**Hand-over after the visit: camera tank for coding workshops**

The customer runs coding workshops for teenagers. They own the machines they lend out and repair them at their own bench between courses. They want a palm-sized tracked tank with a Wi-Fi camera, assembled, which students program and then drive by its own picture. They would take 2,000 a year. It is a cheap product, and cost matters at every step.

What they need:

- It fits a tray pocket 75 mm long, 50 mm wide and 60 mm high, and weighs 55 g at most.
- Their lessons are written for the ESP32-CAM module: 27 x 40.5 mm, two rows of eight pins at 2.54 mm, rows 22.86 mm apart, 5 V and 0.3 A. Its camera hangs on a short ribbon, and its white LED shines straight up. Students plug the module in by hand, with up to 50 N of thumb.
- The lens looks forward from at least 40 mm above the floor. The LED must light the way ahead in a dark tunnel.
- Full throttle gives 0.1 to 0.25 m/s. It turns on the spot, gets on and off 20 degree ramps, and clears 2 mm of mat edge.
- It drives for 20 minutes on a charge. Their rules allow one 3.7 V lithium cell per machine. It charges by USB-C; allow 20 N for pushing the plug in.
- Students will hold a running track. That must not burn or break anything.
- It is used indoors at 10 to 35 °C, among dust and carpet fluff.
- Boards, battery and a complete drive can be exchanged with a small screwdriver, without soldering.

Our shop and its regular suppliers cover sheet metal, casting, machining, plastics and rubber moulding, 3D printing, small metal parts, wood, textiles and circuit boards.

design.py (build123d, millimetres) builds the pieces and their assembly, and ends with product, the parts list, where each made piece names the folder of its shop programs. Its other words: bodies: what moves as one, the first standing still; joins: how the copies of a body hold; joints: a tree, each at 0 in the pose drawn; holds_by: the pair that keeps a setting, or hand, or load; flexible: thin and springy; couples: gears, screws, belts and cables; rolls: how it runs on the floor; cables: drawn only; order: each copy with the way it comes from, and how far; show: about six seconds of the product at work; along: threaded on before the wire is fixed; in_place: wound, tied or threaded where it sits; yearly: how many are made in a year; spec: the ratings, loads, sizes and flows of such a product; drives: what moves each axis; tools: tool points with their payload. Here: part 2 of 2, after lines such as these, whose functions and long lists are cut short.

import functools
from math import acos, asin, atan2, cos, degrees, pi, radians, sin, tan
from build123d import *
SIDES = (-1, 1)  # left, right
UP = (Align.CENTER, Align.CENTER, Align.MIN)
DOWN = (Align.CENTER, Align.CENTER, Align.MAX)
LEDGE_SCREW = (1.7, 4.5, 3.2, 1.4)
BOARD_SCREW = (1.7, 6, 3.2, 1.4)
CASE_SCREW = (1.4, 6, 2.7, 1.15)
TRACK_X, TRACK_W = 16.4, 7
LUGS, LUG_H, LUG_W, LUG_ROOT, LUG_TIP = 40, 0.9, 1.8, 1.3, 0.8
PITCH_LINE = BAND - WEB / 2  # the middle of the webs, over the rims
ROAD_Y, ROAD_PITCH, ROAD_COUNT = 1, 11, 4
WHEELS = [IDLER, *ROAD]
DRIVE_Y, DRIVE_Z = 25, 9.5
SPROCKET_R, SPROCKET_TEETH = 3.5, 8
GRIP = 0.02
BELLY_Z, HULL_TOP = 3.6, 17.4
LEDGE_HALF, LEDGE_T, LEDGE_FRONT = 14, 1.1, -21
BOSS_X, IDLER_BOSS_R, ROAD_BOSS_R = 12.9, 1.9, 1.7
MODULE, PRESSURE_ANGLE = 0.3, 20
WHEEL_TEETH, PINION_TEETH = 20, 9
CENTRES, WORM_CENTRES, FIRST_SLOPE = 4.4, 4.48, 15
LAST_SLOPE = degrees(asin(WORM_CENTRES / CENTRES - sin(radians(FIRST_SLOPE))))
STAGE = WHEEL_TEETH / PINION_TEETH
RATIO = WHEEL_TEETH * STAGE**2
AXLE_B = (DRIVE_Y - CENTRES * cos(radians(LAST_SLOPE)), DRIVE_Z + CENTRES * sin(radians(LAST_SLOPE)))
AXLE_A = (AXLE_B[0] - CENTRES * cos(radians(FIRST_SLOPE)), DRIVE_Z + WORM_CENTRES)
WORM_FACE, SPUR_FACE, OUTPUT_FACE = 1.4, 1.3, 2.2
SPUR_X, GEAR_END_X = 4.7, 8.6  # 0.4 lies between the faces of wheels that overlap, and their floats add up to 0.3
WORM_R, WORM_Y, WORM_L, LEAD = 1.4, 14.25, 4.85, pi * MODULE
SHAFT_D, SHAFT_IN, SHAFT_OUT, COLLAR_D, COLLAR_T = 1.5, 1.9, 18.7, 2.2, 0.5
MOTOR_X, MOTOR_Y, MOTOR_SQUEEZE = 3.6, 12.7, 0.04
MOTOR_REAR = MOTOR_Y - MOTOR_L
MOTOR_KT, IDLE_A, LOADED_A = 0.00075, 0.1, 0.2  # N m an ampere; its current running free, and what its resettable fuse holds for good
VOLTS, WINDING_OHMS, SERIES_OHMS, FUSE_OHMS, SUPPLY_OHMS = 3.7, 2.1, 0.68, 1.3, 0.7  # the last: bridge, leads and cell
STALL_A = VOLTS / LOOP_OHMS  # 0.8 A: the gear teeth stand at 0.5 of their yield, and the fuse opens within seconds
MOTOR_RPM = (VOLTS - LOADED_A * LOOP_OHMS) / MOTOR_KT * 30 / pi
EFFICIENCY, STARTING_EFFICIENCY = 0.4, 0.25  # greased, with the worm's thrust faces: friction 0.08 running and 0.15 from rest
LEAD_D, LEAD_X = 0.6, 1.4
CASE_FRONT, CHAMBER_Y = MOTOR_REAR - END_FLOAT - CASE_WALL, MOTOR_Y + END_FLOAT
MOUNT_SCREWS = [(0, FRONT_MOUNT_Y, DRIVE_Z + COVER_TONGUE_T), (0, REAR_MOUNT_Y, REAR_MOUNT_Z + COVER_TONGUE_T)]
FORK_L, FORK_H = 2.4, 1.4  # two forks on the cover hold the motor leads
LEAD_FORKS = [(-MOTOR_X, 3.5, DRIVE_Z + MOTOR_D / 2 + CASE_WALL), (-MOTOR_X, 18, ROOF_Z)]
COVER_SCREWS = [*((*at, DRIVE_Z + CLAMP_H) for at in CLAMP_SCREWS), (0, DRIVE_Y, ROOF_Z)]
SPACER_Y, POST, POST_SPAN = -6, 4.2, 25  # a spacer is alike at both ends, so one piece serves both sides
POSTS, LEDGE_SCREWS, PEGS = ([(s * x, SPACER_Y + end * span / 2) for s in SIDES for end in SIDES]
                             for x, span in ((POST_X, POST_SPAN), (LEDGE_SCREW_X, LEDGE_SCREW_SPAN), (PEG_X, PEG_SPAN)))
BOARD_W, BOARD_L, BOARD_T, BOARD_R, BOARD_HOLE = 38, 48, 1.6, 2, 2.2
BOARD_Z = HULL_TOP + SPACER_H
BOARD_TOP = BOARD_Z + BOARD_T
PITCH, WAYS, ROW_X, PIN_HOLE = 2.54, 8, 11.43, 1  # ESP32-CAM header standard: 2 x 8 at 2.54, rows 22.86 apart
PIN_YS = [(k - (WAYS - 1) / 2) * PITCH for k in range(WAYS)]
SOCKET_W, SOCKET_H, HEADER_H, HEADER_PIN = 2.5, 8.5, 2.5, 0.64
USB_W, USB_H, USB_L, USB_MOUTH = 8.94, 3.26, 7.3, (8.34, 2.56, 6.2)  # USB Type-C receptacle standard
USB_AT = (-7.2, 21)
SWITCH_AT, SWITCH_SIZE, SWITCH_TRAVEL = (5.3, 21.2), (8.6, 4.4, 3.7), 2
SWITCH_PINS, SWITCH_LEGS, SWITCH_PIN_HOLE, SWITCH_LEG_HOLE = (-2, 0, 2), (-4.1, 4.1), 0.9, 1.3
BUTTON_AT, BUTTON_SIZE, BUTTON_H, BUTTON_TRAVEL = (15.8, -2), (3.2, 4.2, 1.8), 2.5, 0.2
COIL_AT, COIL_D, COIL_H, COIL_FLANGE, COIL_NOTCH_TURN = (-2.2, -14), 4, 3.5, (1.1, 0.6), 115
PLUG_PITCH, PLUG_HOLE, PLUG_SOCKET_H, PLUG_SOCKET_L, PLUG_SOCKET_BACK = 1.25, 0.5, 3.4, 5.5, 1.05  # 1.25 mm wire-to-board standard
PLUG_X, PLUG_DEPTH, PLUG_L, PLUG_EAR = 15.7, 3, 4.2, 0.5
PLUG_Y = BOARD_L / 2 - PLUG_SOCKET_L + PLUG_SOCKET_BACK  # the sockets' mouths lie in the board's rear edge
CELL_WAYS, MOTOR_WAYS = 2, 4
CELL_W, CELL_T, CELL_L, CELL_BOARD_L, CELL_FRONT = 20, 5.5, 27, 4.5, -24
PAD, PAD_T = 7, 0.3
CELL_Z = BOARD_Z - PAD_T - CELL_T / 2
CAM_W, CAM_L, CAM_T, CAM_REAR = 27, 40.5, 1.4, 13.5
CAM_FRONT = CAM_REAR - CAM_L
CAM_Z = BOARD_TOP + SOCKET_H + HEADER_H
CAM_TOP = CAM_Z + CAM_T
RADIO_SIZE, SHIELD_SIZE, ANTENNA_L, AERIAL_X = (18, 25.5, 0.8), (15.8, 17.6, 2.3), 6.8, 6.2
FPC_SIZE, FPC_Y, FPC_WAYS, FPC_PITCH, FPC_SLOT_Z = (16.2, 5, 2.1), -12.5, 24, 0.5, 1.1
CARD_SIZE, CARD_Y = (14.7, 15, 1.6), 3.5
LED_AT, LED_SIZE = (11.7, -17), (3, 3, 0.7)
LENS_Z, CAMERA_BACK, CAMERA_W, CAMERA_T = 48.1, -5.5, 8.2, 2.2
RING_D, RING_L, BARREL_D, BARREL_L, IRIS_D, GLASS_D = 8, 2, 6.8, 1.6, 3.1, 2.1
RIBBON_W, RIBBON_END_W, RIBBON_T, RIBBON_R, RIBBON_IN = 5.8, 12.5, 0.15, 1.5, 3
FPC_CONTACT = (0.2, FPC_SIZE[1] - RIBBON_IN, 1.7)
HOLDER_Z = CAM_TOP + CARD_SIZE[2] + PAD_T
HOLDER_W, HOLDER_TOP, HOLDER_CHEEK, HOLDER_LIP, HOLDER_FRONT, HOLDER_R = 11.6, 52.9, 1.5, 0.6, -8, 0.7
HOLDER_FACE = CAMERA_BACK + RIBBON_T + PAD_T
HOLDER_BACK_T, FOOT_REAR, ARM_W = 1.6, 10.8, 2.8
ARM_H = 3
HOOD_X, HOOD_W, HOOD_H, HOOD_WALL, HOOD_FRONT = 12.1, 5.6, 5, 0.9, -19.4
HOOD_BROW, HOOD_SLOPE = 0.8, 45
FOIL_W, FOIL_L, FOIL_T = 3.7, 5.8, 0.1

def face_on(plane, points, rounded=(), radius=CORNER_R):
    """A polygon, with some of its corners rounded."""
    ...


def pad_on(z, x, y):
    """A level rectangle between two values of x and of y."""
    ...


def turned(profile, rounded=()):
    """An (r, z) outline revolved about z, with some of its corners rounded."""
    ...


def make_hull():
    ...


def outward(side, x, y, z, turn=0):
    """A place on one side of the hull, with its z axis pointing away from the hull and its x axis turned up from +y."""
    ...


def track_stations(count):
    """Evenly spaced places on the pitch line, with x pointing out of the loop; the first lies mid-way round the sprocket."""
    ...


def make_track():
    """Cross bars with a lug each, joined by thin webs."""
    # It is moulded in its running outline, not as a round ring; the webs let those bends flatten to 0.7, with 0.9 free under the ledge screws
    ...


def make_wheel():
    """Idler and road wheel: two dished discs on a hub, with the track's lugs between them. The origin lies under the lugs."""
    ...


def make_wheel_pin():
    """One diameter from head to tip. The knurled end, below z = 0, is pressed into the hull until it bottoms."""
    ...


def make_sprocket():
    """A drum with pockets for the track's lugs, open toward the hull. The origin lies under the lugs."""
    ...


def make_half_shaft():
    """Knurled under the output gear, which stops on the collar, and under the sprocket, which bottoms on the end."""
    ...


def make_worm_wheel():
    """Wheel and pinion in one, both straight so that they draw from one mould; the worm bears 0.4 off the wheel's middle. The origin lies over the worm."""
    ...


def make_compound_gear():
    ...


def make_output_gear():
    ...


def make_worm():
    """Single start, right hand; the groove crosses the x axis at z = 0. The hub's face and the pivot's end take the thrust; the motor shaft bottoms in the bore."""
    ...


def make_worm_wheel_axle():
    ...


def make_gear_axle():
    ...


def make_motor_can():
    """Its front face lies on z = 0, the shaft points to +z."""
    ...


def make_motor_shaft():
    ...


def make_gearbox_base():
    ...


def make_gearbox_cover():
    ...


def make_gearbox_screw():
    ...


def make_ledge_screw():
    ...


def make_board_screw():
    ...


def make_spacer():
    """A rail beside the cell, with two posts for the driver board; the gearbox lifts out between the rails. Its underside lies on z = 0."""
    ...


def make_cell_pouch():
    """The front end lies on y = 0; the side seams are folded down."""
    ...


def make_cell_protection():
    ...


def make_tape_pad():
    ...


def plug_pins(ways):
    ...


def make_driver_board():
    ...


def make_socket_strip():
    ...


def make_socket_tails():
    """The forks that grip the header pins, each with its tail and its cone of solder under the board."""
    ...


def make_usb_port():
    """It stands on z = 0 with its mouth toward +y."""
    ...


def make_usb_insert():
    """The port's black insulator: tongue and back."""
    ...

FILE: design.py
def make_switch_body():
    length, depth, height = SWITCH_SIZE
    with BuildPart() as body:
        Box(length, depth, height, align=UP)
        fillet(body.edges().filter_by(Axis.Y).group_by(Axis.Z)[-1], 0.4)
        Box(length - 1.2, depth, 0.7, align=UP, mode=Mode.SUBTRACT)
        with Locations((0, depth / 2, 2.1)):  # the lever's window
            Box(1.5 + SWITCH_TRAVEL, 2, 1.6, mode=Mode.SUBTRACT)
        window = [(-0.2, 2.6), (2.8, 2.6), (2.8, 3.1), (3.6, 3.1), (3.6, height - 0.1), (-0.6, height - 0.1), (-0.6, 3.1), (-0.2, 3.1)]
        extrude(face_on(Plane.XZ.offset(depth / 2), window), amount=0.3, both=True, mode=Mode.SUBTRACT)  # stepped window in the steel frame
        with Locations(*[(x, 0, 0.8) for x in SWITCH_PINS]):
            Box(0.5, 0.3, 3.4, align=DOWN)
        with Locations(*[(x, 0, 0.8) for x in SWITCH_LEGS]):
            Box(0.3, 1, 3.4, align=DOWN)
    return body.part


def make_switch_lever():
    with BuildPart() as lever:
        with Locations((-SWITCH_TRAVEL / 2, SWITCH_SIZE[1] / 2 - 0.95, 2.1)):
            Box(1.5, 4, 1.5, align=(Align.CENTER, Align.MIN, Align.CENTER))
    return lever.part


def make_button_body():
    with BuildPart() as body:
        Box(*BUTTON_SIZE, align=UP)
        chamfer(body.edges().filter_by(Axis.Z), 0.3)
        with Locations((0, 0, BUTTON_SIZE[2])):  # the cover's tabs, folded down at both ends
            Box(0.7, BUTTON_SIZE[1] + 0.2, 0.7, align=DOWN)
        with Locations((0, 0, BUTTON_SIZE[2])):
            Hole(1, 0.6 + BUTTON_TRAVEL)
    return body.part


def make_button_plunger():
    with BuildPart() as plunger:
        with Locations((0, 0, BUTTON_H)):
            Cylinder(0.96, BUTTON_H - BUTTON_SIZE[2] + 0.6, align=DOWN)
        chamfer(plunger.edges().group_by(Axis.Z)[-1], 0.1)
    return plunger.part


def make_inductor_core():
    r, (foot, cap) = COIL_D / 2, COIL_FLANGE
    with BuildPart() as core:
        add(turned([(0, 0), (r, 0), (r, foot), (1, foot), (1, COIL_H - cap), (r, COIL_H - cap), (r, COIL_H - 0.1), (r - 0.1, COIL_H), (0, COIL_H)]))
        with PolarLocations(r, 2, COIL_NOTCH_TURN):  # notches for the winding's ends
            Cylinder(0.35, foot, align=UP, mode=Mode.SUBTRACT)
    return core.part


def make_inductor_terminals():
    """The tinned ends of the winding, with their solder, in the core's notches."""
    with BuildPart() as terminals:
        with PolarLocations(COIL_D / 2, 2, COIL_NOTCH_TURN):
            Cylinder(0.35, 0.8, align=UP)
        fillet(terminals.edges().group_by(Axis.Z)[-1], 0.25)
    return terminals.part


def make_inductor_winding():
    turns, (foot, cap) = 6, COIL_FLANGE
    wire = (COIL_H - foot - cap) / turns
    with BuildPart() as winding:
        with BuildSketch(Plane.XZ):
            with BuildLine():
                Polyline((1.45, foot), (1, foot), (1, foot + turns * wire), (1.45, foot + turns * wire))
                for k in range(turns):
                    ThreePointArc((1.45, foot + k * wire), (1.45 + 0.4 * wire, foot + (k + 0.5) * wire), (1.45, foot + (k + 1) * wire))
            make_face()
        revolve(axis=Axis.Z)
    return winding.part


def plug_outline(ways, x, play=0):
    """The section of a plug, with the two ribs that key it."""
    half = (ways - 1) * PLUG_PITCH / 2 + 1 + play
    return face_on(Plane.YZ.offset(x), [(-half, -0.5 + play), (half, -0.5 + play), (half, -2.9 - play), (half - 0.6, -2.9 - play), (half - 0.6, -2.5 - play),
                                        (0.6 - half, -2.5 - play), (0.6 - half, -2.9 - play), (-half, -2.9 - play)])


def lead_socket(ways):
    """It hangs under z = 0 with its pins on the y axis and its mouth toward -x."""
    mouth = PLUG_SOCKET_BACK - PLUG_SOCKET_L
    with BuildPart() as socket:
        with Locations((mouth + PLUG_SOCKET_L / 2, 0, 0)):
            Box(PLUG_SOCKET_L, (ways - 1) * PLUG_PITCH + 3, PLUG_SOCKET_H, align=DOWN)
        extrude(plug_outline(ways, mouth, -GRIP / 2), amount=PLUG_DEPTH, dir=(1, 0, 0), mode=Mode.SUBTRACT)
        with Locations(*[(0, y) for y in plug_pins(ways)]):
            Box(0.3, 0.3, BOARD_T + 0.6, align=UP)
    return socket.part


def lead_plug(ways):
    tip = PLUG_SOCKET_BACK - PLUG_SOCKET_L + PLUG_DEPTH
    with BuildPart() as plug:
        extrude(plug_outline(ways, tip), amount=PLUG_L, dir=(-1, 0, 0))
        with Locations((tip - PLUG_L + PLUG_EAR / 2, 0, -1.5)):  # ears for a fingernail
            Box(PLUG_EAR, (ways - 1) * PLUG_PITCH + 2 + 2 * PLUG_EAR, 2)
    return plug.part


def make_cell_socket():
    return lead_socket(CELL_WAYS)


def make_cell_plug():
    return lead_plug(CELL_WAYS)


def make_motor_socket():
    return lead_socket(MOTOR_WAYS)


def make_motor_plug():
    return lead_plug(MOTOR_WAYS)


# ---------------------------------------------------------------- ESP32-CAM board: its underside lies on z = 0


def make_camera_board():
    with BuildPart() as board:
        with BuildSketch():
            with Locations((0, CAM_REAR - CAM_L / 2)):
                RectangleRounded(CAM_W, CAM_L, 2)
            with Locations(*[(s * ROW_X, y) for s in SIDES for y in PIN_YS]):
                Circle(PIN_HOLE / 2, mode=Mode.SUBTRACT)
        extrude(amount=CAM_T)
    return board.part


def make_camera_chips():
    """Two transistors, chip parts and the ribbon's latch on top; memory, regulator, reset button and the aerial's chip parts underneath."""
    with BuildPart() as chips:
        with Locations((-10.1, -20, CAM_T), (11.6, -21.5, CAM_T)):
            Box(2.9, 1.3, 1.1, align=UP)
            with GridLocations(1.9, 0, 2, 1):  # legs
                Box(0.4, 2.4, 0.2, align=UP)
        with Locations(*[(x, -18, CAM_T) for x in (-7.2, 7.2, 8.7)]):
            Box(1, 0.5, 0.4, align=UP)
        with Locations(*[(x, CAM_FRONT + ANTENNA_L - 0.8, -RADIO_SIZE[2]) for x in (0.4, 1.7, 3)]):
            Box(1, 0.5, 0.4, align=DOWN)
        with Locations((0, FPC_Y + FPC_SIZE[1] / 4, CAM_T + FPC_SIZE[2])):
            Box(FPC_SIZE[0] - 0.6, FPC_SIZE[1] / 2, 0.25, align=UP)
        with Locations((-4, 3, 0), (4, 3, 0)):
            Box(5, 4, 1.5, align=DOWN)
        with Locations((5, 10, 0)):
            Box(4, 3, 1.8, align=DOWN)
    return chips.part


def make_header_bar():
    with BuildPart() as bar:
        with BuildSketch():
            with Locations(*[(0, y) for y in PIN_YS]):
                RectangleRounded(SOCKET_W, PITCH + 0.02, 0.35)
                Rectangle(HEADER_PIN, HEADER_PIN, mode=Mode.SUBTRACT)
        extrude(amount=-HEADER_H)
    return bar.part


def make_header_pins():
    with BuildPart() as pins:
        with Locations(*[(0, y, CAM_T + 1.7) for y in PIN_YS]):
            Box(HEADER_PIN, HEADER_PIN, CAM_T + 1.7 + HEADER_H + 6, align=DOWN)
        with Locations(*[(0, y, CAM_T) for y in PIN_YS]):  # solder
            Cone(0.9, 0.46, 1.1, align=UP)
    return pins.part


def make_radio_board():
    with BuildPart() as board:
        with Locations((0, CAM_FRONT + RADIO_SIZE[1] / 2, 0)):
            Box(*RADIO_SIZE, align=DOWN)
    return board.part


def make_radio_shield():
    width, length, _ = SHIELD_SIZE
    with BuildPart() as shield:
        with Locations((0, CAM_FRONT + ANTENNA_L + length / 2, -RADIO_SIZE[2])):
            Box(*SHIELD_SIZE, align=DOWN)
        with BuildSketch(Plane((width / 2, CAM_FRONT + ANTENNA_L, -RADIO_SIZE[2]))):  # corner left free for the aerial socket
            Polygon((0, 0), (0, 4), (-4.2, 4), (-6, 2.2), (-6, 0), align=None)
        extrude(amount=-SHIELD_SIZE[2], mode=Mode.SUBTRACT)
        fillet(shield.edges().group_by(Axis.Z)[0], 0.25)
    return shield.part


def make_aerial_socket():
    with BuildPart() as socket:
        with Locations((AERIAL_X, CAM_FRONT + ANTENNA_L + 1.8, -RADIO_SIZE[2])):
            Box(2.6, 2.6, 0.35, align=DOWN)
            Cylinder(1, 1.25, align=DOWN)
    return socket.part


def make_ribbon_connector():
    """24 ways at 0.5; the ribbon enters from the rear."""
    width, depth, height = FPC_SIZE
    front = FPC_Y - depth / 2
    with BuildPart() as connector:
        with Locations((0, FPC_Y, CAM_T)):
            Box(*FPC_SIZE, align=UP)
        with Locations((0, FPC_Y + depth / 2, CAM_T + FPC_SLOT_Z)):
            Box(RIBBON_END_W + 0.1, 2 * RIBBON_IN, RIBBON_T, mode=Mode.SUBTRACT)
        with Locations(*[(s * (width / 2 - 1.2), front, CAM_T + 1.1) for s in SIDES]):
            Box(1.5, 1.6, 1.1, mode=Mode.SUBTRACT)
        with Locations((0, front, CAM_T)):
            with GridLocations(FPC_PITCH, 0, FPC_WAYS, 1):
                Box(FPC_CONTACT[0], 2 * FPC_CONTACT[1], FPC_CONTACT[2], align=UP, mode=Mode.SUBTRACT)
    return connector.part


def make_ribbon_contacts():
    """The backs of the connector's contacts, each with its solder tail."""
    width, depth, height = FPC_CONTACT
    front = FPC_Y - FPC_SIZE[1] / 2
    side = [(front - 0.8, 0), (front + depth, 0), (front + depth, height), (front + 0.1, height), (front + 0.1, 0.4), (front - 0.8, 0.25)]
    with BuildPart(mode=Mode.PRIVATE) as contact:
        extrude(face_on(Plane.YZ, side), amount=width / 2, both=True)
    with BuildPart() as contacts:
        with Locations((0, 0, CAM_T)):
            with GridLocations(FPC_PITCH, 0, FPC_WAYS, 1):
                add(contact.part)
        with Locations(*[(s * (FPC_SIZE[0] / 2 - 1.2), front + 0.5, CAM_T + 0.55) for s in SIDES]):  # hold-down tabs in the side windows
            Box(0.7, 0.6, 0.35, align=UP)
    return contacts.part


def make_card_slot():
    with BuildPart() as slot:
        with Locations((0, CARD_Y, CAM_T)):
            Box(*CARD_SIZE, align=UP)
        with Locations((0, CARD_Y + CARD_SIZE[1] / 2, CAM_T + 0.85)):  # takes a microSD card, 11 x 1
            Box(11.3, 24, 1.1, mode=Mode.SUBTRACT)
    return slot.part


def make_flash_led():
    with BuildPart() as led:
        with Locations((*LED_AT, CAM_T)):
            Box(*LED_SIZE, align=UP)
            Cylinder(1.2, LED_SIZE[2] + 0.1, align=UP)
    return led.part


# ---------------------------------------------------------------- camera: its back lies on z = 0, it looks along +z


def make_camera_body():
    front = CAMERA_T + RING_L + BARREL_L
    with BuildPart() as body:
        Box(CAMERA_W, CAMERA_W, CAMERA_T, align=UP)
        Cylinder(RING_D / 2, CAMERA_T + RING_L, align=UP)
        chamfer(body.edges().group_by(Axis.Z)[-1], 0.2)
        Cylinder(BARREL_D / 2, front, align=UP)
        with Locations((0, 0, front)):
            with PolarLocations(BARREL_D / 2 + 0.2, 6):  # notches for the focusing key
                Cylinder(0.5, 0.6, align=DOWN, mode=Mode.SUBTRACT)
            Cone(GLASS_D / 2, IRIS_D / 2, 0.5, align=DOWN, mode=Mode.SUBTRACT)
            Cylinder(GLASS_D / 2, 1.2, align=DOWN, mode=Mode.SUBTRACT)
    return body.part


def make_camera_lens():
    seat = CAMERA_T + RING_L + BARREL_L - 1.2
    with BuildPart() as lens:
        with BuildSketch(Plane.XZ):
            with BuildLine():
                Polyline((0, seat + 0.9), (0, seat), (GLASS_D / 2, seat), (GLASS_D / 2, seat + 0.6))
                TangentArc((0, seat + 0.9), (GLASS_D / 2, seat + 0.6), tangent=(1, 0))
            make_face()
        revolve(axis=Axis.Z)
    return lens.part


def make_camera_ribbon():
    """From the camera's back down to the connector, where it widens to its 24 contacts."""
    level, mouth = CAM_TOP + FPC_SLOT_Z - LENS_Z, CAMERA_BACK - FPC_Y - FPC_SIZE[1] / 2
    middle = -RIBBON_T / 2
    with BuildPart() as ribbon:
        with BuildSketch(Plane.YZ):
            with BuildLine():
                FilletPolyline((0, middle), (level, middle), (level, mouth), radius=RIBBON_R)
            trace(line_width=RIBBON_T)
        extrude(amount=RIBBON_W / 2, both=True)
        Box(CAMERA_W, CAMERA_W, RIBBON_T, align=DOWN)
        with Locations((0, level, mouth - 1)):
            Box(RIBBON_END_W, RIBBON_T, RIBBON_IN + 1, align=UP)
    return ribbon.part


# ---------------------------------------------------------------- holder


def make_camera_holder():
    """A channel for the camera on a foot, with an arm that carries the lamp hood. Its underside lies on z = 0."""
    height, back, half = HOLDER_TOP - HOLDER_Z, HOLDER_FACE + HOLDER_BACK_T, HOLDER_W / 2
    left, right = HOOD_X - HOOD_W / 2, HOOD_X + HOOD_W / 2
    mouth_h = HOOD_H - HOOD_BROW
    depth = mouth_h / tan(radians(HOOD_SLOPE))
    hood_rear = HOOD_FRONT + depth + 1.6
    with BuildPart() as holder:
        with BuildSketch() as channel:
            with Locations((0, (HOLDER_FRONT + back) / 2)):
                RectangleRounded(HOLDER_W, back - HOLDER_FRONT, HOLDER_R)
            with Locations((0, HOLDER_FACE)):
                Rectangle(HOLDER_W - 2 * HOLDER_CHEEK, 2 * CAMERA_T + 2, align=(Align.CENTER, Align.MAX), mode=Mode.SUBTRACT)
            fillet(channel.vertices().filter_by(lambda v: abs(v.Y - HOLDER_FRONT) < 0.01 and abs(v.X) < half - 1), HOLDER_R)
        extrude(amount=height)
        with BuildSketch(Plane.XZ) as face:  # rounds the top corners
            Rectangle(HOLDER_W, height, align=(Align.CENTER, Align.MIN))
            fillet(face.vertices().group_by(Axis.Y)[-1], HOLDER_R + 0.1)
        extrude(amount=-HOLDER_FRONT, both=True, mode=Mode.INTERSECT)
        extrude(pad_on(height, (1 - half, half - 1), (HOLDER_FRONT + 1, HOLDER_FACE)), amount=HOLDER_LIP, dir=(0, 0, -1))
        with BuildSketch():  # foot and arm
            Polygon((-half, HOLDER_FACE), (left, HOLDER_FACE), (left, hood_rear), (left + ARM_W, hood_rear), (left + ARM_W, HOLDER_FACE + ARM_W),
                    (half, HOLDER_FACE + ARM_W), (half, FOOT_REAR), (-half, FOOT_REAR), align=None)
        extrude(amount=ARM_H)
        hood = [(HOOD_FRONT, 0), (hood_rear, 0), (hood_rear, ARM_H), (hood_rear - HOOD_H + ARM_H, HOOD_H), (HOOD_FRONT, HOOD_H)]
        extrude(face_on(Plane.YZ.offset(left), hood), amount=HOOD_W, dir=(1, 0, 0))
        extrude(face_on(Plane.YZ.offset(left + HOOD_WALL), [(HOOD_FRONT, 0), (HOOD_FRONT + depth, 0), (HOOD_FRONT, mouth_h)]),
                amount=HOOD_W - 2 * HOOD_WALL, dir=(1, 0, 0), mode=Mode.SUBTRACT)
    return holder.part


def make_reflector():
    with BuildPart() as foil:
        with BuildSketch():
            Rectangle(FOIL_W, FOIL_L)
        extrude(amount=FOIL_T)
    return foil.part


# ---------------------------------------------------------------- places

# Each gear is turned so that its teeth stand in mesh, and the worm so that its groove takes the lowest tooth of the wheel.
WHEEL_TURN = (LAST_SLOPE - FIRST_SLOPE) * STAGE - FIRST_SLOPE
TOOTH_AHEAD = radians((90 + WHEEL_TURN) % (360 / WHEEL_TEETH)) * MODULE * WHEEL_TEETH / 2
WORM_TURN = -360 * ((AXLE_A[0] + TOOTH_AHEAD - WORM_Y) / LEAD % 1)
SPROCKET_TURN = track_stations(LUGS)[0].orientation.Z
CAMERA_AT = Plane((0, CAMERA_BACK, LENS_Z), x_dir=(1, 0, 0), z_dir=(0, -1, 0)).location
HOOD_MIDDLE = (HOOD_H - HOOD_BROW) / 2
FOIL_AT = Location((HOOD_X, HOOD_FRONT + HOOD_MIDDLE / tan(radians(HOOD_SLOPE)), HOLDER_Z + HOOD_MIDDLE), (180 - HOOD_SLOPE, 0, 0))


def along_motor(side, y):
    return Plane((side * MOTOR_X, y, DRIVE_Z), x_dir=(0, 0, 1), z_dir=(0, 1, 0)).location


if __name__ == "__main__":
    track, wheel, wheel_pin, sprocket, half_shaft = make_track(), make_wheel(), make_wheel_pin(), make_sprocket(), make_half_shaft()
    worm, worm_wheel, compound_gear, output_gear, spacer = make_worm(), make_worm_wheel(), make_compound_gear(), make_output_gear(), make_spacer()
    motor_can, motor_shaft, tape_pad = make_motor_can(), make_motor_shaft(), make_tape_pad()
    gearbox_screw, ledge_screw, board_screw = make_gearbox_screw(), make_ledge_screw(), make_board_screw()
    socket_strip, socket_tails, header_bar, header_pins = make_socket_strip(), make_socket_tails(), make_header_bar(), make_header_pins()
    on_board = lambda at: Location((*at, BOARD_TOP))
    cell_at, cam_at = Location((0, CELL_FRONT, CELL_Z)), Location((0, 0, CAM_Z))
    cell_plug_at, motor_plug_at = Location((PLUG_X, PLUG_Y, BOARD_Z), -90), Location((-PLUG_X, PLUG_Y, BOARD_Z), -90)
    assembly = Compound(children=[
        make_hull(),  # Hull-1
        *[Location((s * TRACK_X, 0, 0)) * track for s in SIDES],  # Track
        *[outward(s, TRACK_X, *at) * wheel for s in SIDES for at in WHEELS],  # Wheel
        *[outward(s, BOSS_X, *at) * wheel_pin for s in SIDES for at in WHEELS],  # Wheel pin
        *[outward(s, TRACK_X, DRIVE_Y, DRIVE_Z, SPROCKET_TURN) * sprocket for s in SIDES],  # Sprocket
        *[outward(s, SHAFT_IN, DRIVE_Y, DRIVE_Z) * half_shaft for s in SIDES],  # Half shaft
        *[outward(s, GEAR_END_X - OUTPUT_FACE, DRIVE_Y, DRIVE_Z, -LAST_SLOPE) * output_gear for s in SIDES],  # Output gear
        *[outward(s, SPUR_X, *AXLE_B, -LAST_SLOPE) * compound_gear for s in SIDES],  # Compound gear
        *[outward(s, MOTOR_X, *AXLE_A, WHEEL_TURN) * worm_wheel for s in SIDES],  # Worm wheel
        outward(1, 0, *AXLE_A) * make_worm_wheel_axle(),  # Worm wheel axle-1
        outward(1, 0, *AXLE_B) * make_gear_axle(),  # Gear axle-1
        *[along_motor(s, WORM_Y) * Rot(0, 0, WORM_TURN) * worm for s in SIDES],  # Worm
        *[along_motor(s, MOTOR_Y) * motor_can for s in SIDES],  # Motor can
        *[along_motor(s, MOTOR_Y) * motor_shaft for s in SIDES],  # Motor shaft
        make_gearbox_base(),  # Gearbox base-1
        make_gearbox_cover(),  # Gearbox cover-1
        *[Location(at) * gearbox_screw for at in COVER_SCREWS + MOUNT_SCREWS],  # Gearbox screw
        *[Location((0, SPACER_Y, HULL_TOP), turn) * spacer for turn in (180, 0)],  # Spacer
        *[Location((*at, HULL_TOP - LEDGE_T), (180, 0, 0)) * ledge_screw for at in LEDGE_SCREWS],  # Ledge screw
        Location((0, 0, BOARD_Z)) * make_driver_board(),  # Driver board-1
        *[on_board(at) * board_screw for at in POSTS],  # Board screw
        *[on_board((s * ROW_X, 0)) * socket_strip for s in SIDES],  # Socket strip
        *[on_board((s * ROW_X, 0)) * socket_tails for s in SIDES],  # Socket tails
        on_board(USB_AT) * make_usb_port(),  # USB port-1
        on_board(USB_AT) * make_usb_insert(),  # USB insert-1
        on_board(SWITCH_AT) * make_switch_body(),  # Switch body-1
        on_board(SWITCH_AT) * make_switch_lever(),  # Switch lever-1
        on_board(BUTTON_AT) * make_button_body(),  # Button body-1
        on_board(BUTTON_AT) * make_button_plunger(),  # Button plunger-1
        on_board(COIL_AT) * make_inductor_core(),  # Inductor core-1
        on_board(COIL_AT) * make_inductor_winding(),  # Inductor winding-1
        on_board(COIL_AT) * make_inductor_terminals(),  # Inductor terminals-1
        cell_plug_at * make_cell_socket(),  # Cell socket-1
        cell_plug_at * make_cell_plug(),  # Cell plug-1
        motor_plug_at * make_motor_socket(),  # Motor socket-1
        motor_plug_at * make_motor_plug(),  # Motor plug-1
        cell_at * make_cell_pouch(),  # Cell pouch-1
        cell_at * make_cell_protection(),  # Cell protection-1
        *[Location((0, CELL_FRONT + CELL_L * k / 4, BOARD_Z - PAD_T)) * tape_pad for k in (1, 3)],  # Tape pad
        *[Location((0, CARD_Y + s * (PAD / 2 + 0.1), HOLDER_Z - PAD_T)) * tape_pad for s in SIDES],  # Tape pad
        CAMERA_AT * Location((0, 0, -RIBBON_T - PAD_T)) * tape_pad,  # Tape pad-5
        cam_at * make_camera_board(),  # Camera board-1
        cam_at * make_camera_chips(),  # Camera chips-1
        *[Location((s * ROW_X, 0, CAM_Z)) * header_bar for s in SIDES],  # Header bar
        *[Location((s * ROW_X, 0, CAM_Z)) * header_pins for s in SIDES],  # Header pins
        cam_at * make_radio_board(),  # Radio board-1
        cam_at * make_radio_shield(),  # Radio shield-1
        cam_at * make_aerial_socket(),  # Aerial socket-1
        cam_at * make_ribbon_connector(),  # Ribbon connector-1
        cam_at * make_ribbon_contacts(),  # Ribbon contacts-1
        cam_at * make_card_slot(),  # Card slot-1
        cam_at * make_flash_led(),  # Flash LED-1
        CAMERA_AT * make_camera_body(),  # Camera body-1
        CAMERA_AT * make_camera_lens(),  # Camera lens-1
        CAMERA_AT * make_camera_ribbon(),  # Camera ribbon-1
        Location((0, 0, HOLDER_Z)) * make_camera_holder(),  # Camera holder-1
        FOIL_AT * make_reflector(),  # Reflector-1
    ])

OLIVE, GREY = "#4b5233 plastic", "#80838c plastic"
MOTOR = "coreless motor 7 x 16.6, 3.5 V, 42000 rpm, 0.7 A, leads 100, shaft 1, end play 0.2, ordered with its end knurled"
CELL = "lithium polymer pouch cell 552030, 3.7 V, 300 mAh, 10 C, with protection board and AWG 26 leads"
SOCKET = "yellow socket strip, 8 ways at 2.54 mm, 8.5 mm high, 3 A"
USB = "USB-C receptacle, 16 pins, 5 V 3 A"
SWITCH = "slide switch SPDT, 8.6 x 4.4 x 3.7, 2 mm travel, right angle, 12 V 0.1 A"
BUTTON = "tactile switch 4.2 x 3.2 x 2.5, surface mount, 1.6 N"
INDUCTOR = "drum inductor 4 x 3.5, 4.7 uH, 1.7 A"
ESP32_CAM = "ESP32-CAM Wi-Fi module, GND/R reset version, with headers and flash LED, 5 V 0.3 A"
CAMERA = "OV2640 camera module, 24-way ribbon"
NAMES = ("left", "right")
WHEEL_NAMES = ["idler", *(f"road wheel {k + 1}" for k in range(ROAD_COUNT))]


def copies(name, count):
    return [f"{name}-{k + 1}" for k in range(count)]


def wheel_number(n, k):
    return n * len(WHEELS) + k + 1


def hinge(name, at, axis=(1, 0, 0)):
    return {"name": name, "type": "hinge", "on": "frame", "moves": name, "at": list(at), "axis": list(axis)}


def lead(finish, points, d=LEAD_D):
    return {"d": d, "finish": finish, "through": [["frame", list(p), list(way)] for p, way in points]}


PLUG_END_Y, PLUG_Z = BOARD_L / 2 - PLUG_DEPTH + PLUG_L, BOARD_Z - 1.5
CELL_REAR = CELL_FRONT + CELL_L + CELL_BOARD_L
RUN_Z = 15.2
LOOPS = [(-6.6, -15, -7.6), (-3.4, -14, -4.8), (0, -12.5, -2.4), (6.2, -10.5, 3)]  # x and y of the turn, x on top


def into_plug(x, z, pin_x):
    """A half turn behind the board, from a lane at x into a plug."""
    return [((x, PLUG_END_Y, z), (0, 1, 0)),
            (((x + pin_x) / 2, PLUG_END_Y + abs(pin_x - x) / 2, (z + PLUG_Z) / 2), (1 if pin_x > x else -1, 0, 0)),
            ((pin_x, PLUG_END_Y, PLUG_Z), (0, -1, 0))]


def motor_lead(k):
    """Out of a motor's tail, a slack loop in the nose, back through the cover's two forks and round into the left plug."""
    x = SIDES[k // 2] * MOTOR_X + SIDES[k % 2] * LEAD_X
    loop_x, loop_y, top_x = LOOPS[k]
    forks = [(fx + SIDES[k // 2] * LEAD_D / 2, y + end * FORK_L / 2, z + (k % 2 + 0.5) * LEAD_D) for fx, y, z in LEAD_FORKS for end in SIDES]
    lane_x, _, lane_z = forks[-1]
    return lead(("red pvc", "black pvc")[k % 2], [
        ((x, MOTOR_REAR, DRIVE_Z), (0, -1, 0)),
        ((x, loop_y + 3.5, DRIVE_Z), (0, -1, 0)),
        ((loop_x, loop_y, 12.4), (0, 0, 1)),
        ((top_x, loop_y + 3.5, RUN_Z), (round((lane_x - top_x) / 10, 1), 1, 0)),
        *[(at, (0, 1, 0)) for at in forks[:2]],
        ((lane_x, CHAMBER_Y + 1, lane_z), (0, 1, 0)),
        *[(at, (0, 1, 0)) for at in forks[2:]],
        *into_plug(lane_x, lane_z, plug_pins(MOTOR_WAYS)[-1 - k] - PLUG_X)])


def cell_lead(k):
    x, z = 5 + 2 * k, CELL_Z + 0.6
    return lead(("black pvc", "red pvc")[k], [((x, CELL_REAR, z), (0, 1, 0)), *into_plug(x, z, PLUG_X + plug_pins(CELL_WAYS)[-1 - k])], 0.9)


def camera_lead(side):
    x, y, z = side * 2.5 * FPC_PITCH, CAMERA_BACK + RIBBON_T / 2, CAM_TOP + FPC_SLOT_Z
    return lead("#b4560f plastic", [
        ((x, y, LENS_Z - CAMERA_W / 2), BELOW),
        ((x, y, z + RIBBON_R), BELOW),
        ((x, y - RIBBON_R, z), (0, -1, 0)),
        ((x, FPC_Y + FPC_SIZE[1] / 2 - RIBBON_IN, z), (0, -1, 0))], RIBBON_T)


def sprocket_torque(amps, efficiency):
    return round((amps - IDLE_A) * MOTOR_KT * RATIO * efficiency, 4)


def driven(ahead, steer=0):
    """Where the sprockets stand when the tank has gone this far, and one track has led the other by twice the steer."""
    return {"roll": ahead, **{f"{side} track": round(degrees((ahead + s * steer) / (SPROCKET_R + PITCH_LINE))) for s, side in zip(SIDES, NAMES)}}


CAMERA_BOARD_PARTS = ["Camera board-1", "Camera chips-1", *copies("Header bar", 2), *copies("Header pins", 2), "Radio board-1", "Radio shield-1",
                      "Aerial socket-1", "Ribbon connector-1", "Ribbon contacts-1", "Card slot-1", "Flash LED-1"]
FOOT_PADS = ["Tape pad-3", "Tape pad-4"]
ABOVE, BELOW = [0, 0, 1], [0, 0, -1]

product = {
    "name": "Mini ESP32 camera tank",
    "yearly": 2000,
    "pieces": {
        "Hull": {"folder": "hull", "material": "ABS", "finish": OLIVE},
        "Track": {"folder": "track", "material": "rubber NR", "finish": "#38363a rubber"},
        "Wheel": {"folder": "wheel", "material": "acetal (POM)", "finish": OLIVE},
        "Wheel pin": {"folder": "wheel_pin", "material": "cold-heading steel C10C", "finish": "nickel"},
        "Sprocket": {"folder": "sprocket", "material": "ABS", "finish": OLIVE},
        "Half shaft": {"folder": "half_shaft", "material": "stainless steel 304", "finish": "stainless steel"},
        "Gear axle": {"folder": "gear_axle", "material": "stainless steel 303", "finish": "stainless steel"},
        "Worm wheel axle": {"folder": "worm_wheel_axle", "material": "stainless steel 303", "finish": "stainless steel"},
        "Output gear": {"folder": "output_gear", "material": "acetal (POM)", "finish": "white plastic"},
        "Compound gear": {"folder": "compound_gear", "material": "PA6", "finish": "ivory plastic"},
        "Worm wheel": {"folder": "worm_wheel", "material": "PA6", "finish": "ivory plastic"},
        "Worm": {"folder": "worm", "material": "acetal (POM)", "finish": "white plastic"},
        "Gearbox base": {"folder": "gearbox_base", "material": "PA6", "finish": "black plastic"},
        "Gearbox cover": {"folder": "gearbox_cover", "material": "PA6", "finish": "black plastic"},
        "Spacer": {"folder": "spacer", "material": "PLA", "finish": GREY},
        "Camera holder": {"folder": "camera_holder", "material": "polycarbonate (PC)", "finish": "#17c471 plastic"},
        "Reflector": {"folder": "reflector", "material": "PET", "finish": "gold"},  # the film comes metallised
        "Tape pad": {"folder": "tape_pad", "material": "foam", "finish": "#3a4a40 foam"},  # acrylic, stands 120 °C for good
        "Driver board": {"folder": "driver_board", "material": "FR4", "finish": "#8fb060 plastic"},
        "Gearbox screw": {"bought": f"TAPPING {CASE_SCREW[0]}x{CASE_SCREW[1]}", "finish": "blackened steel"},
        "Ledge screw": {"bought": f"TAPPING {LEDGE_SCREW[0]}x{LEDGE_SCREW[1]}", "finish": "nickel"},
        "Board screw": {"bought": f"TAPPING {BOARD_SCREW[0]}x{BOARD_SCREW[1]}", "finish": "nickel"},

        "Motor can": {"bought": MOTOR, "material": "steel, nickel plated", "finish": "nickel", "grams": 2.7},
        "Motor shaft": {"bought": MOTOR, "material": "stainless steel", "finish": "steel", "grams": 0.15},
        "Cell pouch": {"bought": CELL, "material": "foil pouch, lithium polymer", "finish": "silver foil", "grams": 6.5},
        "Cell protection": {"bought": CELL, "material": "circuit board under polyimide tape", "finish": "#d9a520 plastic", "grams": 0.5},
        "Socket strip": {"bought": SOCKET, "material": "pbt, glass-filled", "finish": "#fbdf3c plastic", "grams": 0.45},
        "Socket tails": {"bought": SOCKET, "material": "phosphor bronze, tinned", "finish": "tin", "grams": 0.2},
        "USB port": {"bought": USB, "material": "stainless steel", "finish": "stainless steel", "grams": 0.5},
        "USB insert": {"bought": USB, "material": "lcp", "finish": "#33353f plastic", "grams": 0.2},
        "Switch body": {"bought": SWITCH, "material": "steel", "finish": "blackened steel", "grams": 0.35},
        "Switch lever": {"bought": SWITCH, "material": "pom", "finish": "black plastic", "grams": 0.02},
        "Button body": {"bought": BUTTON, "material": "lcp", "finish": "dark grey plastic", "grams": 0.05},
        "Button plunger": {"bought": BUTTON, "material": "lcp", "finish": "black plastic", "grams": 0.01},
        "Inductor core": {"bought": INDUCTOR, "material": "ferrite", "finish": "#2b2828 plastic", "grams": 0.13},
        "Inductor winding": {"bought": INDUCTOR, "material": "copper", "finish": "copper", "grams": 0.06},
        "Inductor terminals": {"bought": INDUCTOR, "material": "copper, tinned", "finish": "tin", "grams": 0.005},
        "Cell socket": {"bought": "wire-to-board socket, 2 ways, 1.25 mm pitch, right angle, 2.5 A", "material": "pa66", "finish": "#f3eccb plastic", "grams": 0.08},
        "Cell plug": {"bought": "crimp plug, 2 ways, 1.25 mm pitch, 2.5 A on AWG 26", "material": "pa66", "finish": "white plastic", "grams": 0.04},
        "Motor socket": {"bought": "wire-to-board socket, 4 ways, 1.25 mm pitch, right angle, 1 A", "material": "pa66", "finish": "#f3eccb plastic", "grams": 0.13},
        "Motor plug": {"bought": "crimp plug, 4 ways, 1.25 mm pitch, 1 A", "material": "pa66", "finish": "white plastic", "grams": 0.07},
        "Camera board": {"bought": ESP32_CAM, "material": "FR4", "finish": "#b4b692 plastic", "grams": 3},
        "Camera chips": {"bought": ESP32_CAM, "material": "epoxy", "finish": "black plastic", "grams": 0.3},
        "Header bar": {"bought": ESP32_CAM, "material": "pbt, glass-filled", "finish": "black plastic", "grams": 0.16},
        "Header pins": {"bought": ESP32_CAM, "material": "brass, tinned", "finish": "tin", "grams": 0.35},
        "Radio board": {"bought": ESP32_CAM, "material": "FR4", "finish": "#6b6046 plastic", "grams": 1},
        "Radio shield": {"bought": ESP32_CAM, "material": "nickel silver", "finish": "nickel", "grams": 1},
        "Aerial socket": {"bought": ESP32_CAM, "material": "brass", "finish": "gold", "grams": 0.02},
        "Ribbon connector": {"bought": ESP32_CAM, "material": "lcp", "finish": "#f6ead2 plastic", "grams": 0.3},
        "Ribbon contacts": {"bought": ESP32_CAM, "material": "phosphor bronze, tinned", "finish": "tin", "grams": 0.04},
        "Card slot": {"bought": ESP32_CAM, "material": "stainless steel", "finish": "stainless steel", "grams": 0.5},
        "Flash LED": {"bought": ESP32_CAM, "material": "silicone", "finish": "#fff6d0 plastic", "grams": 0.02},
        "Camera body": {"bought": CAMERA, "material": "pc", "finish": "#28272b plastic", "grams": 0.4},
        "Camera lens": {"bought": CAMERA, "material": "glass", "finish": "#1b2a4a glass", "grams": 0.01},
        "Camera ribbon": {"bought": CAMERA, "material": "polyimide", "finish": "#b4560f plastic", "grams": 0.08, "flexible": True},
    },
    "bodies": {
        "frame": ["Hull-1"],
        **{f"{side} track": [f"Sprocket-{n}", f"Half shaft-{n}", f"Output gear-{n}"] for n, side in enumerate(NAMES, 1)},
        **{f"{side} compound gear": [f"Compound gear-{n}"] for n, side in enumerate(NAMES, 1)},
        **{f"{side} worm wheel": [f"Worm wheel-{n}"] for n, side in enumerate(NAMES, 1)},
        **{f"{side} rotor": [f"Motor shaft-{n}", f"Worm-{n}"] for n, side in enumerate(NAMES, 1)},
        **{f"{side} {name}": [f"Wheel-{wheel_number(n, k)}"] for n, side in enumerate(NAMES) for k, name in enumerate(WHEEL_NAMES)},
        "power switch": ["Switch lever-1"],
        "boot button": ["Button plunger-1"],
    },
    "joins": [
        *[[pin, "Hull-1", "press"] for pin in copies("Wheel pin", 2 * len(WHEELS))],
        *[[f"{hub}-{n}", f"Half shaft-{n}", "press"] for hub in ("Sprocket", "Output gear") for n in (1, 2)],
        *[[f"Worm-{n}", f"Motor shaft-{n}", "press"] for n in (1, 2)],
        *[["Gearbox cover-1", f"Motor can-{n}", "clamp"] for n in (1, 2)],
        *[[part, "Driver board-1", "solder"] for part in (*copies("Socket tails", 2), "USB port-1", "Switch body-1", "Button body-1", "Inductor core-1", "Cell socket-1", "Motor socket-1")],
        *[[f"Socket tails-{n}", f"Socket strip-{n}", "press"] for n in (1, 2)],
        ["Cell protection-1", "Cell pouch-1", "glue"],  # it comes welded to the cell's tabs and taped down
        # plugs and header pins are held by sprung contacts, and pull out by hand
        ["Cell plug-1", "Cell socket-1", "press"],
        ["Motor plug-1", "Motor socket-1", "press"],
        *[[f"Header pins-{n}", f"Socket strip-{n}", "press"] for n in (1, 2)],
        *[[pad, part, "glue"] for pad in copies("Tape pad", 2) for part in ("Driver board-1", "Cell pouch-1")],
        *[[pad, part, "glue"] for pad in FOOT_PADS for part in ("Card slot-1", "Camera holder-1")],
        *[["Tape pad-5", part, "glue"] for part in ("Camera ribbon-1", "Camera holder-1")],
        ["Reflector-1", "Camera holder-1", "glue"],
    ],
    "joints": [
        *[hinge(f"{side} track", (s * TRACK_X, DRIVE_Y, DRIVE_Z)) for s, side in zip(SIDES, NAMES)],
        *[hinge(f"{side} compound gear", (s * SPUR_X, *AXLE_B)) for s, side in zip(SIDES, NAMES)],
        *[hinge(f"{side} worm wheel", (s * MOTOR_X, *AXLE_A)) for s, side in zip(SIDES, NAMES)],
        *[hinge(f"{side} rotor", (s * MOTOR_X, MOTOR_Y, DRIVE_Z), (0, 1, 0)) for s, side in zip(SIDES, NAMES)],
        *[hinge(f"{side} {name}", (s * TRACK_X, *at)) for s, side in zip(SIDES, NAMES) for name, at in zip(WHEEL_NAMES, WHEELS)],
        {"name": "power switch", "type": "slide", "on": "frame", "moves": "power switch", "at": [*SWITCH_AT, BOARD_TOP + 2], "axis": [1, 0, 0],
         "range": [0, SWITCH_TRAVEL], "holds_by": ["Switch body-1", "Switch lever-1"]},
        {"name": "boot button", "type": "slide", "on": "frame", "moves": "boot button", "at": [*BUTTON_AT, BOARD_TOP + BUTTON_H], "axis": BELOW,
         "range": [0, BUTTON_TRAVEL], "holds_by": ["Button body-1", "Button plunger-1"]},  # it keeps no setting, its own dome springs it back
    ],
    "couples": [  # listed from the track back to the motor that drives it
        *[{"follows": f"{side} compound gear", "drive": f"{side} track", "ratio": -STAGE, "between": [f"Compound gear-{n}", f"Output gear-{n}"]} for n, side in enumerate(NAMES, 1)],
        *[{"follows": f"{side} worm wheel", "drive": f"{side} compound gear", "ratio": -STAGE, "between": [f"Worm wheel-{n}", f"Compound gear-{n}"]} for n, side in enumerate(NAMES, 1)],
        *[{"follows": f"{side} rotor", "drive": f"{side} worm wheel", "ratio": -WHEEL_TEETH, "between": [f"Worm-{n}", f"Worm wheel-{n}"]} for n, side in enumerate(NAMES, 1)],
        *[{"follows": f"{side} {name}", "drive": f"{side} track", "between": [f"Wheel-{wheel_number(n, k)}", f"Sprocket-{n + 1}"], "belt": f"Track-{n + 1}"}
          for n, side in enumerate(NAMES) for k, name in enumerate(WHEEL_NAMES)],
    ],
    "drives": [{"joint": f"{side} track", "by": [f"Motor can-{n}", f"Motor shaft-{n}"], "rated": sprocket_torque(LOADED_A, EFFICIENCY),
                "peak": sprocket_torque(STALL_A, STARTING_EFFICIENCY), "speed": round(6 * MOTOR_RPM / RATIO)} for n, side in enumerate(NAMES, 1)],
    "tools": [{"on": "Camera body-1", "at": [0, CAMERA_BACK - CAMERA_T - RING_L - BARREL_L, LENS_Z], "payload_kg": 0}],
    "rolls": {"along": [0, -1, 0], "wheels": []},  # it runs on its tracks, which circulate and don't drag; no wheel touches the floor
    # Rails: VBUS, from the USB-C port, 5 V 0.5 A, feeds the serial bridge and the charger (146 mA). A TVS array at the port guards both data lines.
    #   VBAT, from the protected cell, 3.7 V, 3 A at most, reaches the board by the two cell leads and the right plug.
    #   VSYS is VBAT behind the power switch's MOSFET, 2 A with both motors stalled; it feeds the H-bridges and the boost converter.
    #   +5V, from the boost converter, 5.1 V 0.5 A, feeds the ESP32-CAM through the left socket strip; that board makes its own 3.3 V.
    # Left motor: bridge B (IO12 and IO13; rated 1.5 A), by motor leads 1 and 2 and the left plug. A series resistor keeps its stall to 0.8 A,
    #   and a resettable fuse (holds 0.2 A, trips from 0.42) ends a stall; both lie at the board's rear corner, away from the cell.
    # Right motor: bridge A (IO14 and IO15; the same), by motor leads 3 and 4 and the same plug.
    # Camera: the ESP32-CAM's camera port, by its ribbon. Lamp: the flash LED on IO4. Boot button: IO0, through the right socket strip.
    # Stop: the power switch cuts VSYS, and so both drives. There are no brakes or encoders; the motors' own friction, through 99 to 1, holds it on a slope.
    "cables": [*(motor_lead(k) for k in range(MOTOR_WAYS)), *(cell_lead(k) for k in range(CELL_WAYS)), *(camera_lead(s) for s in SIDES)],
    "order": [
        *[step for n, s in enumerate(SIDES, 1) for step in (
            {"group": f"motor {n}", "steps": [{"put": [f"Motor can-{n}", f"Motor shaft-{n}"]}, {"put": [f"Worm-{n}"], "from": [0, 1, 0], "travel": 6}]},
            {"group": f"half shaft {n}", "steps": [  # both hubs are pressed on the loose shaft, whose other end stands on the anvil
                {"put": [f"Half shaft-{n}"]},
                {"put": [f"Output gear-{n}"], "from": [-s, 0, 0], "travel": 9},
                {"put": [f"Sprocket-{n}"], "from": [s, 0, 0], "travel": 10}]})],
        *[{"group": name, "steps": [{"put": [axle]}, *({"put": [f"{gear}-{n}"], "from": [s, 0, 0], "travel": 9} for n, s in enumerate(SIDES, 1))]}
          for name, axle, gear in (("front axle", "Worm wheel axle-1", "Worm wheel"), ("rear axle", "Gear axle-1", "Compound gear"))],
        {"group": "gearbox", "steps": [  # one shaft at a time; journals, thrust faces, worms and teeth take PTFE grease for plastics, 0.1 g in all
            {"put": ["Gearbox base-1"]},
            *[{"put": [f"@{group}"], "from": ABOVE, "travel": 15} for group in ("motor 1", "motor 2", "half shaft 1", "half shaft 2", "rear axle", "front axle")],
            {"put": ["Gearbox cover-1"], "from": ABOVE, "travel": 12},
            {"put": copies("Gearbox screw", 3), "from": ABOVE, "travel": 8}]},
        {"group": "driver", "steps": [
            {"put": ["Driver board-1"]},
            *[{"put": parts, "from": ABOVE, "travel": 6} for parts in (
                ["Inductor core-1", "Inductor winding-1", "Inductor terminals-1"], ["Button body-1", "Button plunger-1"], ["USB port-1", "USB insert-1"], ["Switch body-1", "Switch lever-1"])],
            {"put": ["Socket strip-1", "Socket tails-1"], "from": ABOVE, "travel": 6},
            {"put": ["Socket strip-2", "Socket tails-2"], "from": ABOVE, "travel": 6},
            {"put": ["Cell socket-1", "Motor socket-1"], "from": BELOW, "travel": 6},
            {"put": copies("Tape pad", 2), "from": BELOW, "travel": 6},
            {"put": ["Cell pouch-1", "Cell protection-1"], "from": BELOW, "travel": 10}]},
        {"group": "holder", "steps": [
            {"put": ["Camera holder-1"]},
            {"put": ["Reflector-1"], "from": [0, -1, -1], "travel": 8},
            *[{"put": [pad], "from": BELOW, "travel": 5} for pad in FOOT_PADS],
            {"put": ["Tape pad-5"], "from": [0, -1, 0], "travel": 20}]},
        {"group": "head", "steps": [
            {"put": CAMERA_BOARD_PARTS},
            {"put": ["Camera body-1", "Camera lens-1", "Camera ribbon-1"], "path": [[0, RIBBON_IN + 0.2, 0], [0, 0, 15]]},
            {"put": ["@holder"], "from": ABOVE, "travel": 20}]},  # the camera leans forward on its ribbon meanwhile, and is then pressed back on its pad
        {"put": ["Hull-1"]},
        {"put": ["@gearbox"], "from": ABOVE, "travel": 20},
        {"put": ["Gearbox screw-4", "Gearbox screw-5"], "from": ABOVE, "travel": 15},
        {"put": copies("Spacer", 2), "from": ABOVE, "travel": 10},
        {"put": copies("Ledge screw", 4), "from": BELOW, "travel": 20},
        *[step for n, s in enumerate(SIDES) for step in (
            {"put": [f"Wheel-{wheel_number(n, k)}" for k in range(len(WHEELS))], "from": [s, 0, 0], "travel": 10},
            {"put": [f"Wheel pin-{wheel_number(n, k)}" for k in range(len(WHEELS))], "from": [s, 0, 0], "travel": 12},
            {"put": [f"Track-{n + 1}"], "in_place": "wound"})],  # an endless band, stretched over the wheels
        {"put": ["@driver"], "from": ABOVE, "travel": 15},
        {"put": copies("Board screw", 4), "from": ABOVE, "travel": 15},
        {"put": ["Motor plug-1", "Cell plug-1"], "from": [0, 1, 0], "travel": 12},
        {"put": ["@head"], "from": ABOVE, "travel": 15},
    ],
    "show": [
        {"light": True, "seconds": 0.4},
        {"move": driven(80), "seconds": 1.8},
        {"move": driven(80, 15), "seconds": 0.7},
        {"move": driven(80), "seconds": 0.7},
        {"move": driven(0), "seconds": 1.8},
        {"move": {"power switch": SWITCH_TRAVEL}, "seconds": 0.3},
        {"light": False, "seconds": 0.2},
    ],
    "spec": {"grams": 46, "size": [41, 66, 53], "volts": VOLTS, "watts": 2.9, "run_hours": 0.33,
             "loads": [{"on": "Camera board-1", "newtons": 50, "way": BELOW, "at": [0, 0, CAM_TOP]},  # a thumb seats the camera board
                       {"on": "USB port-1", "newtons": 20, "way": [0, -1, 0], "at": [*USB_AT, BOARD_TOP + USB_H / 2]}]},  # the plug goes in
}
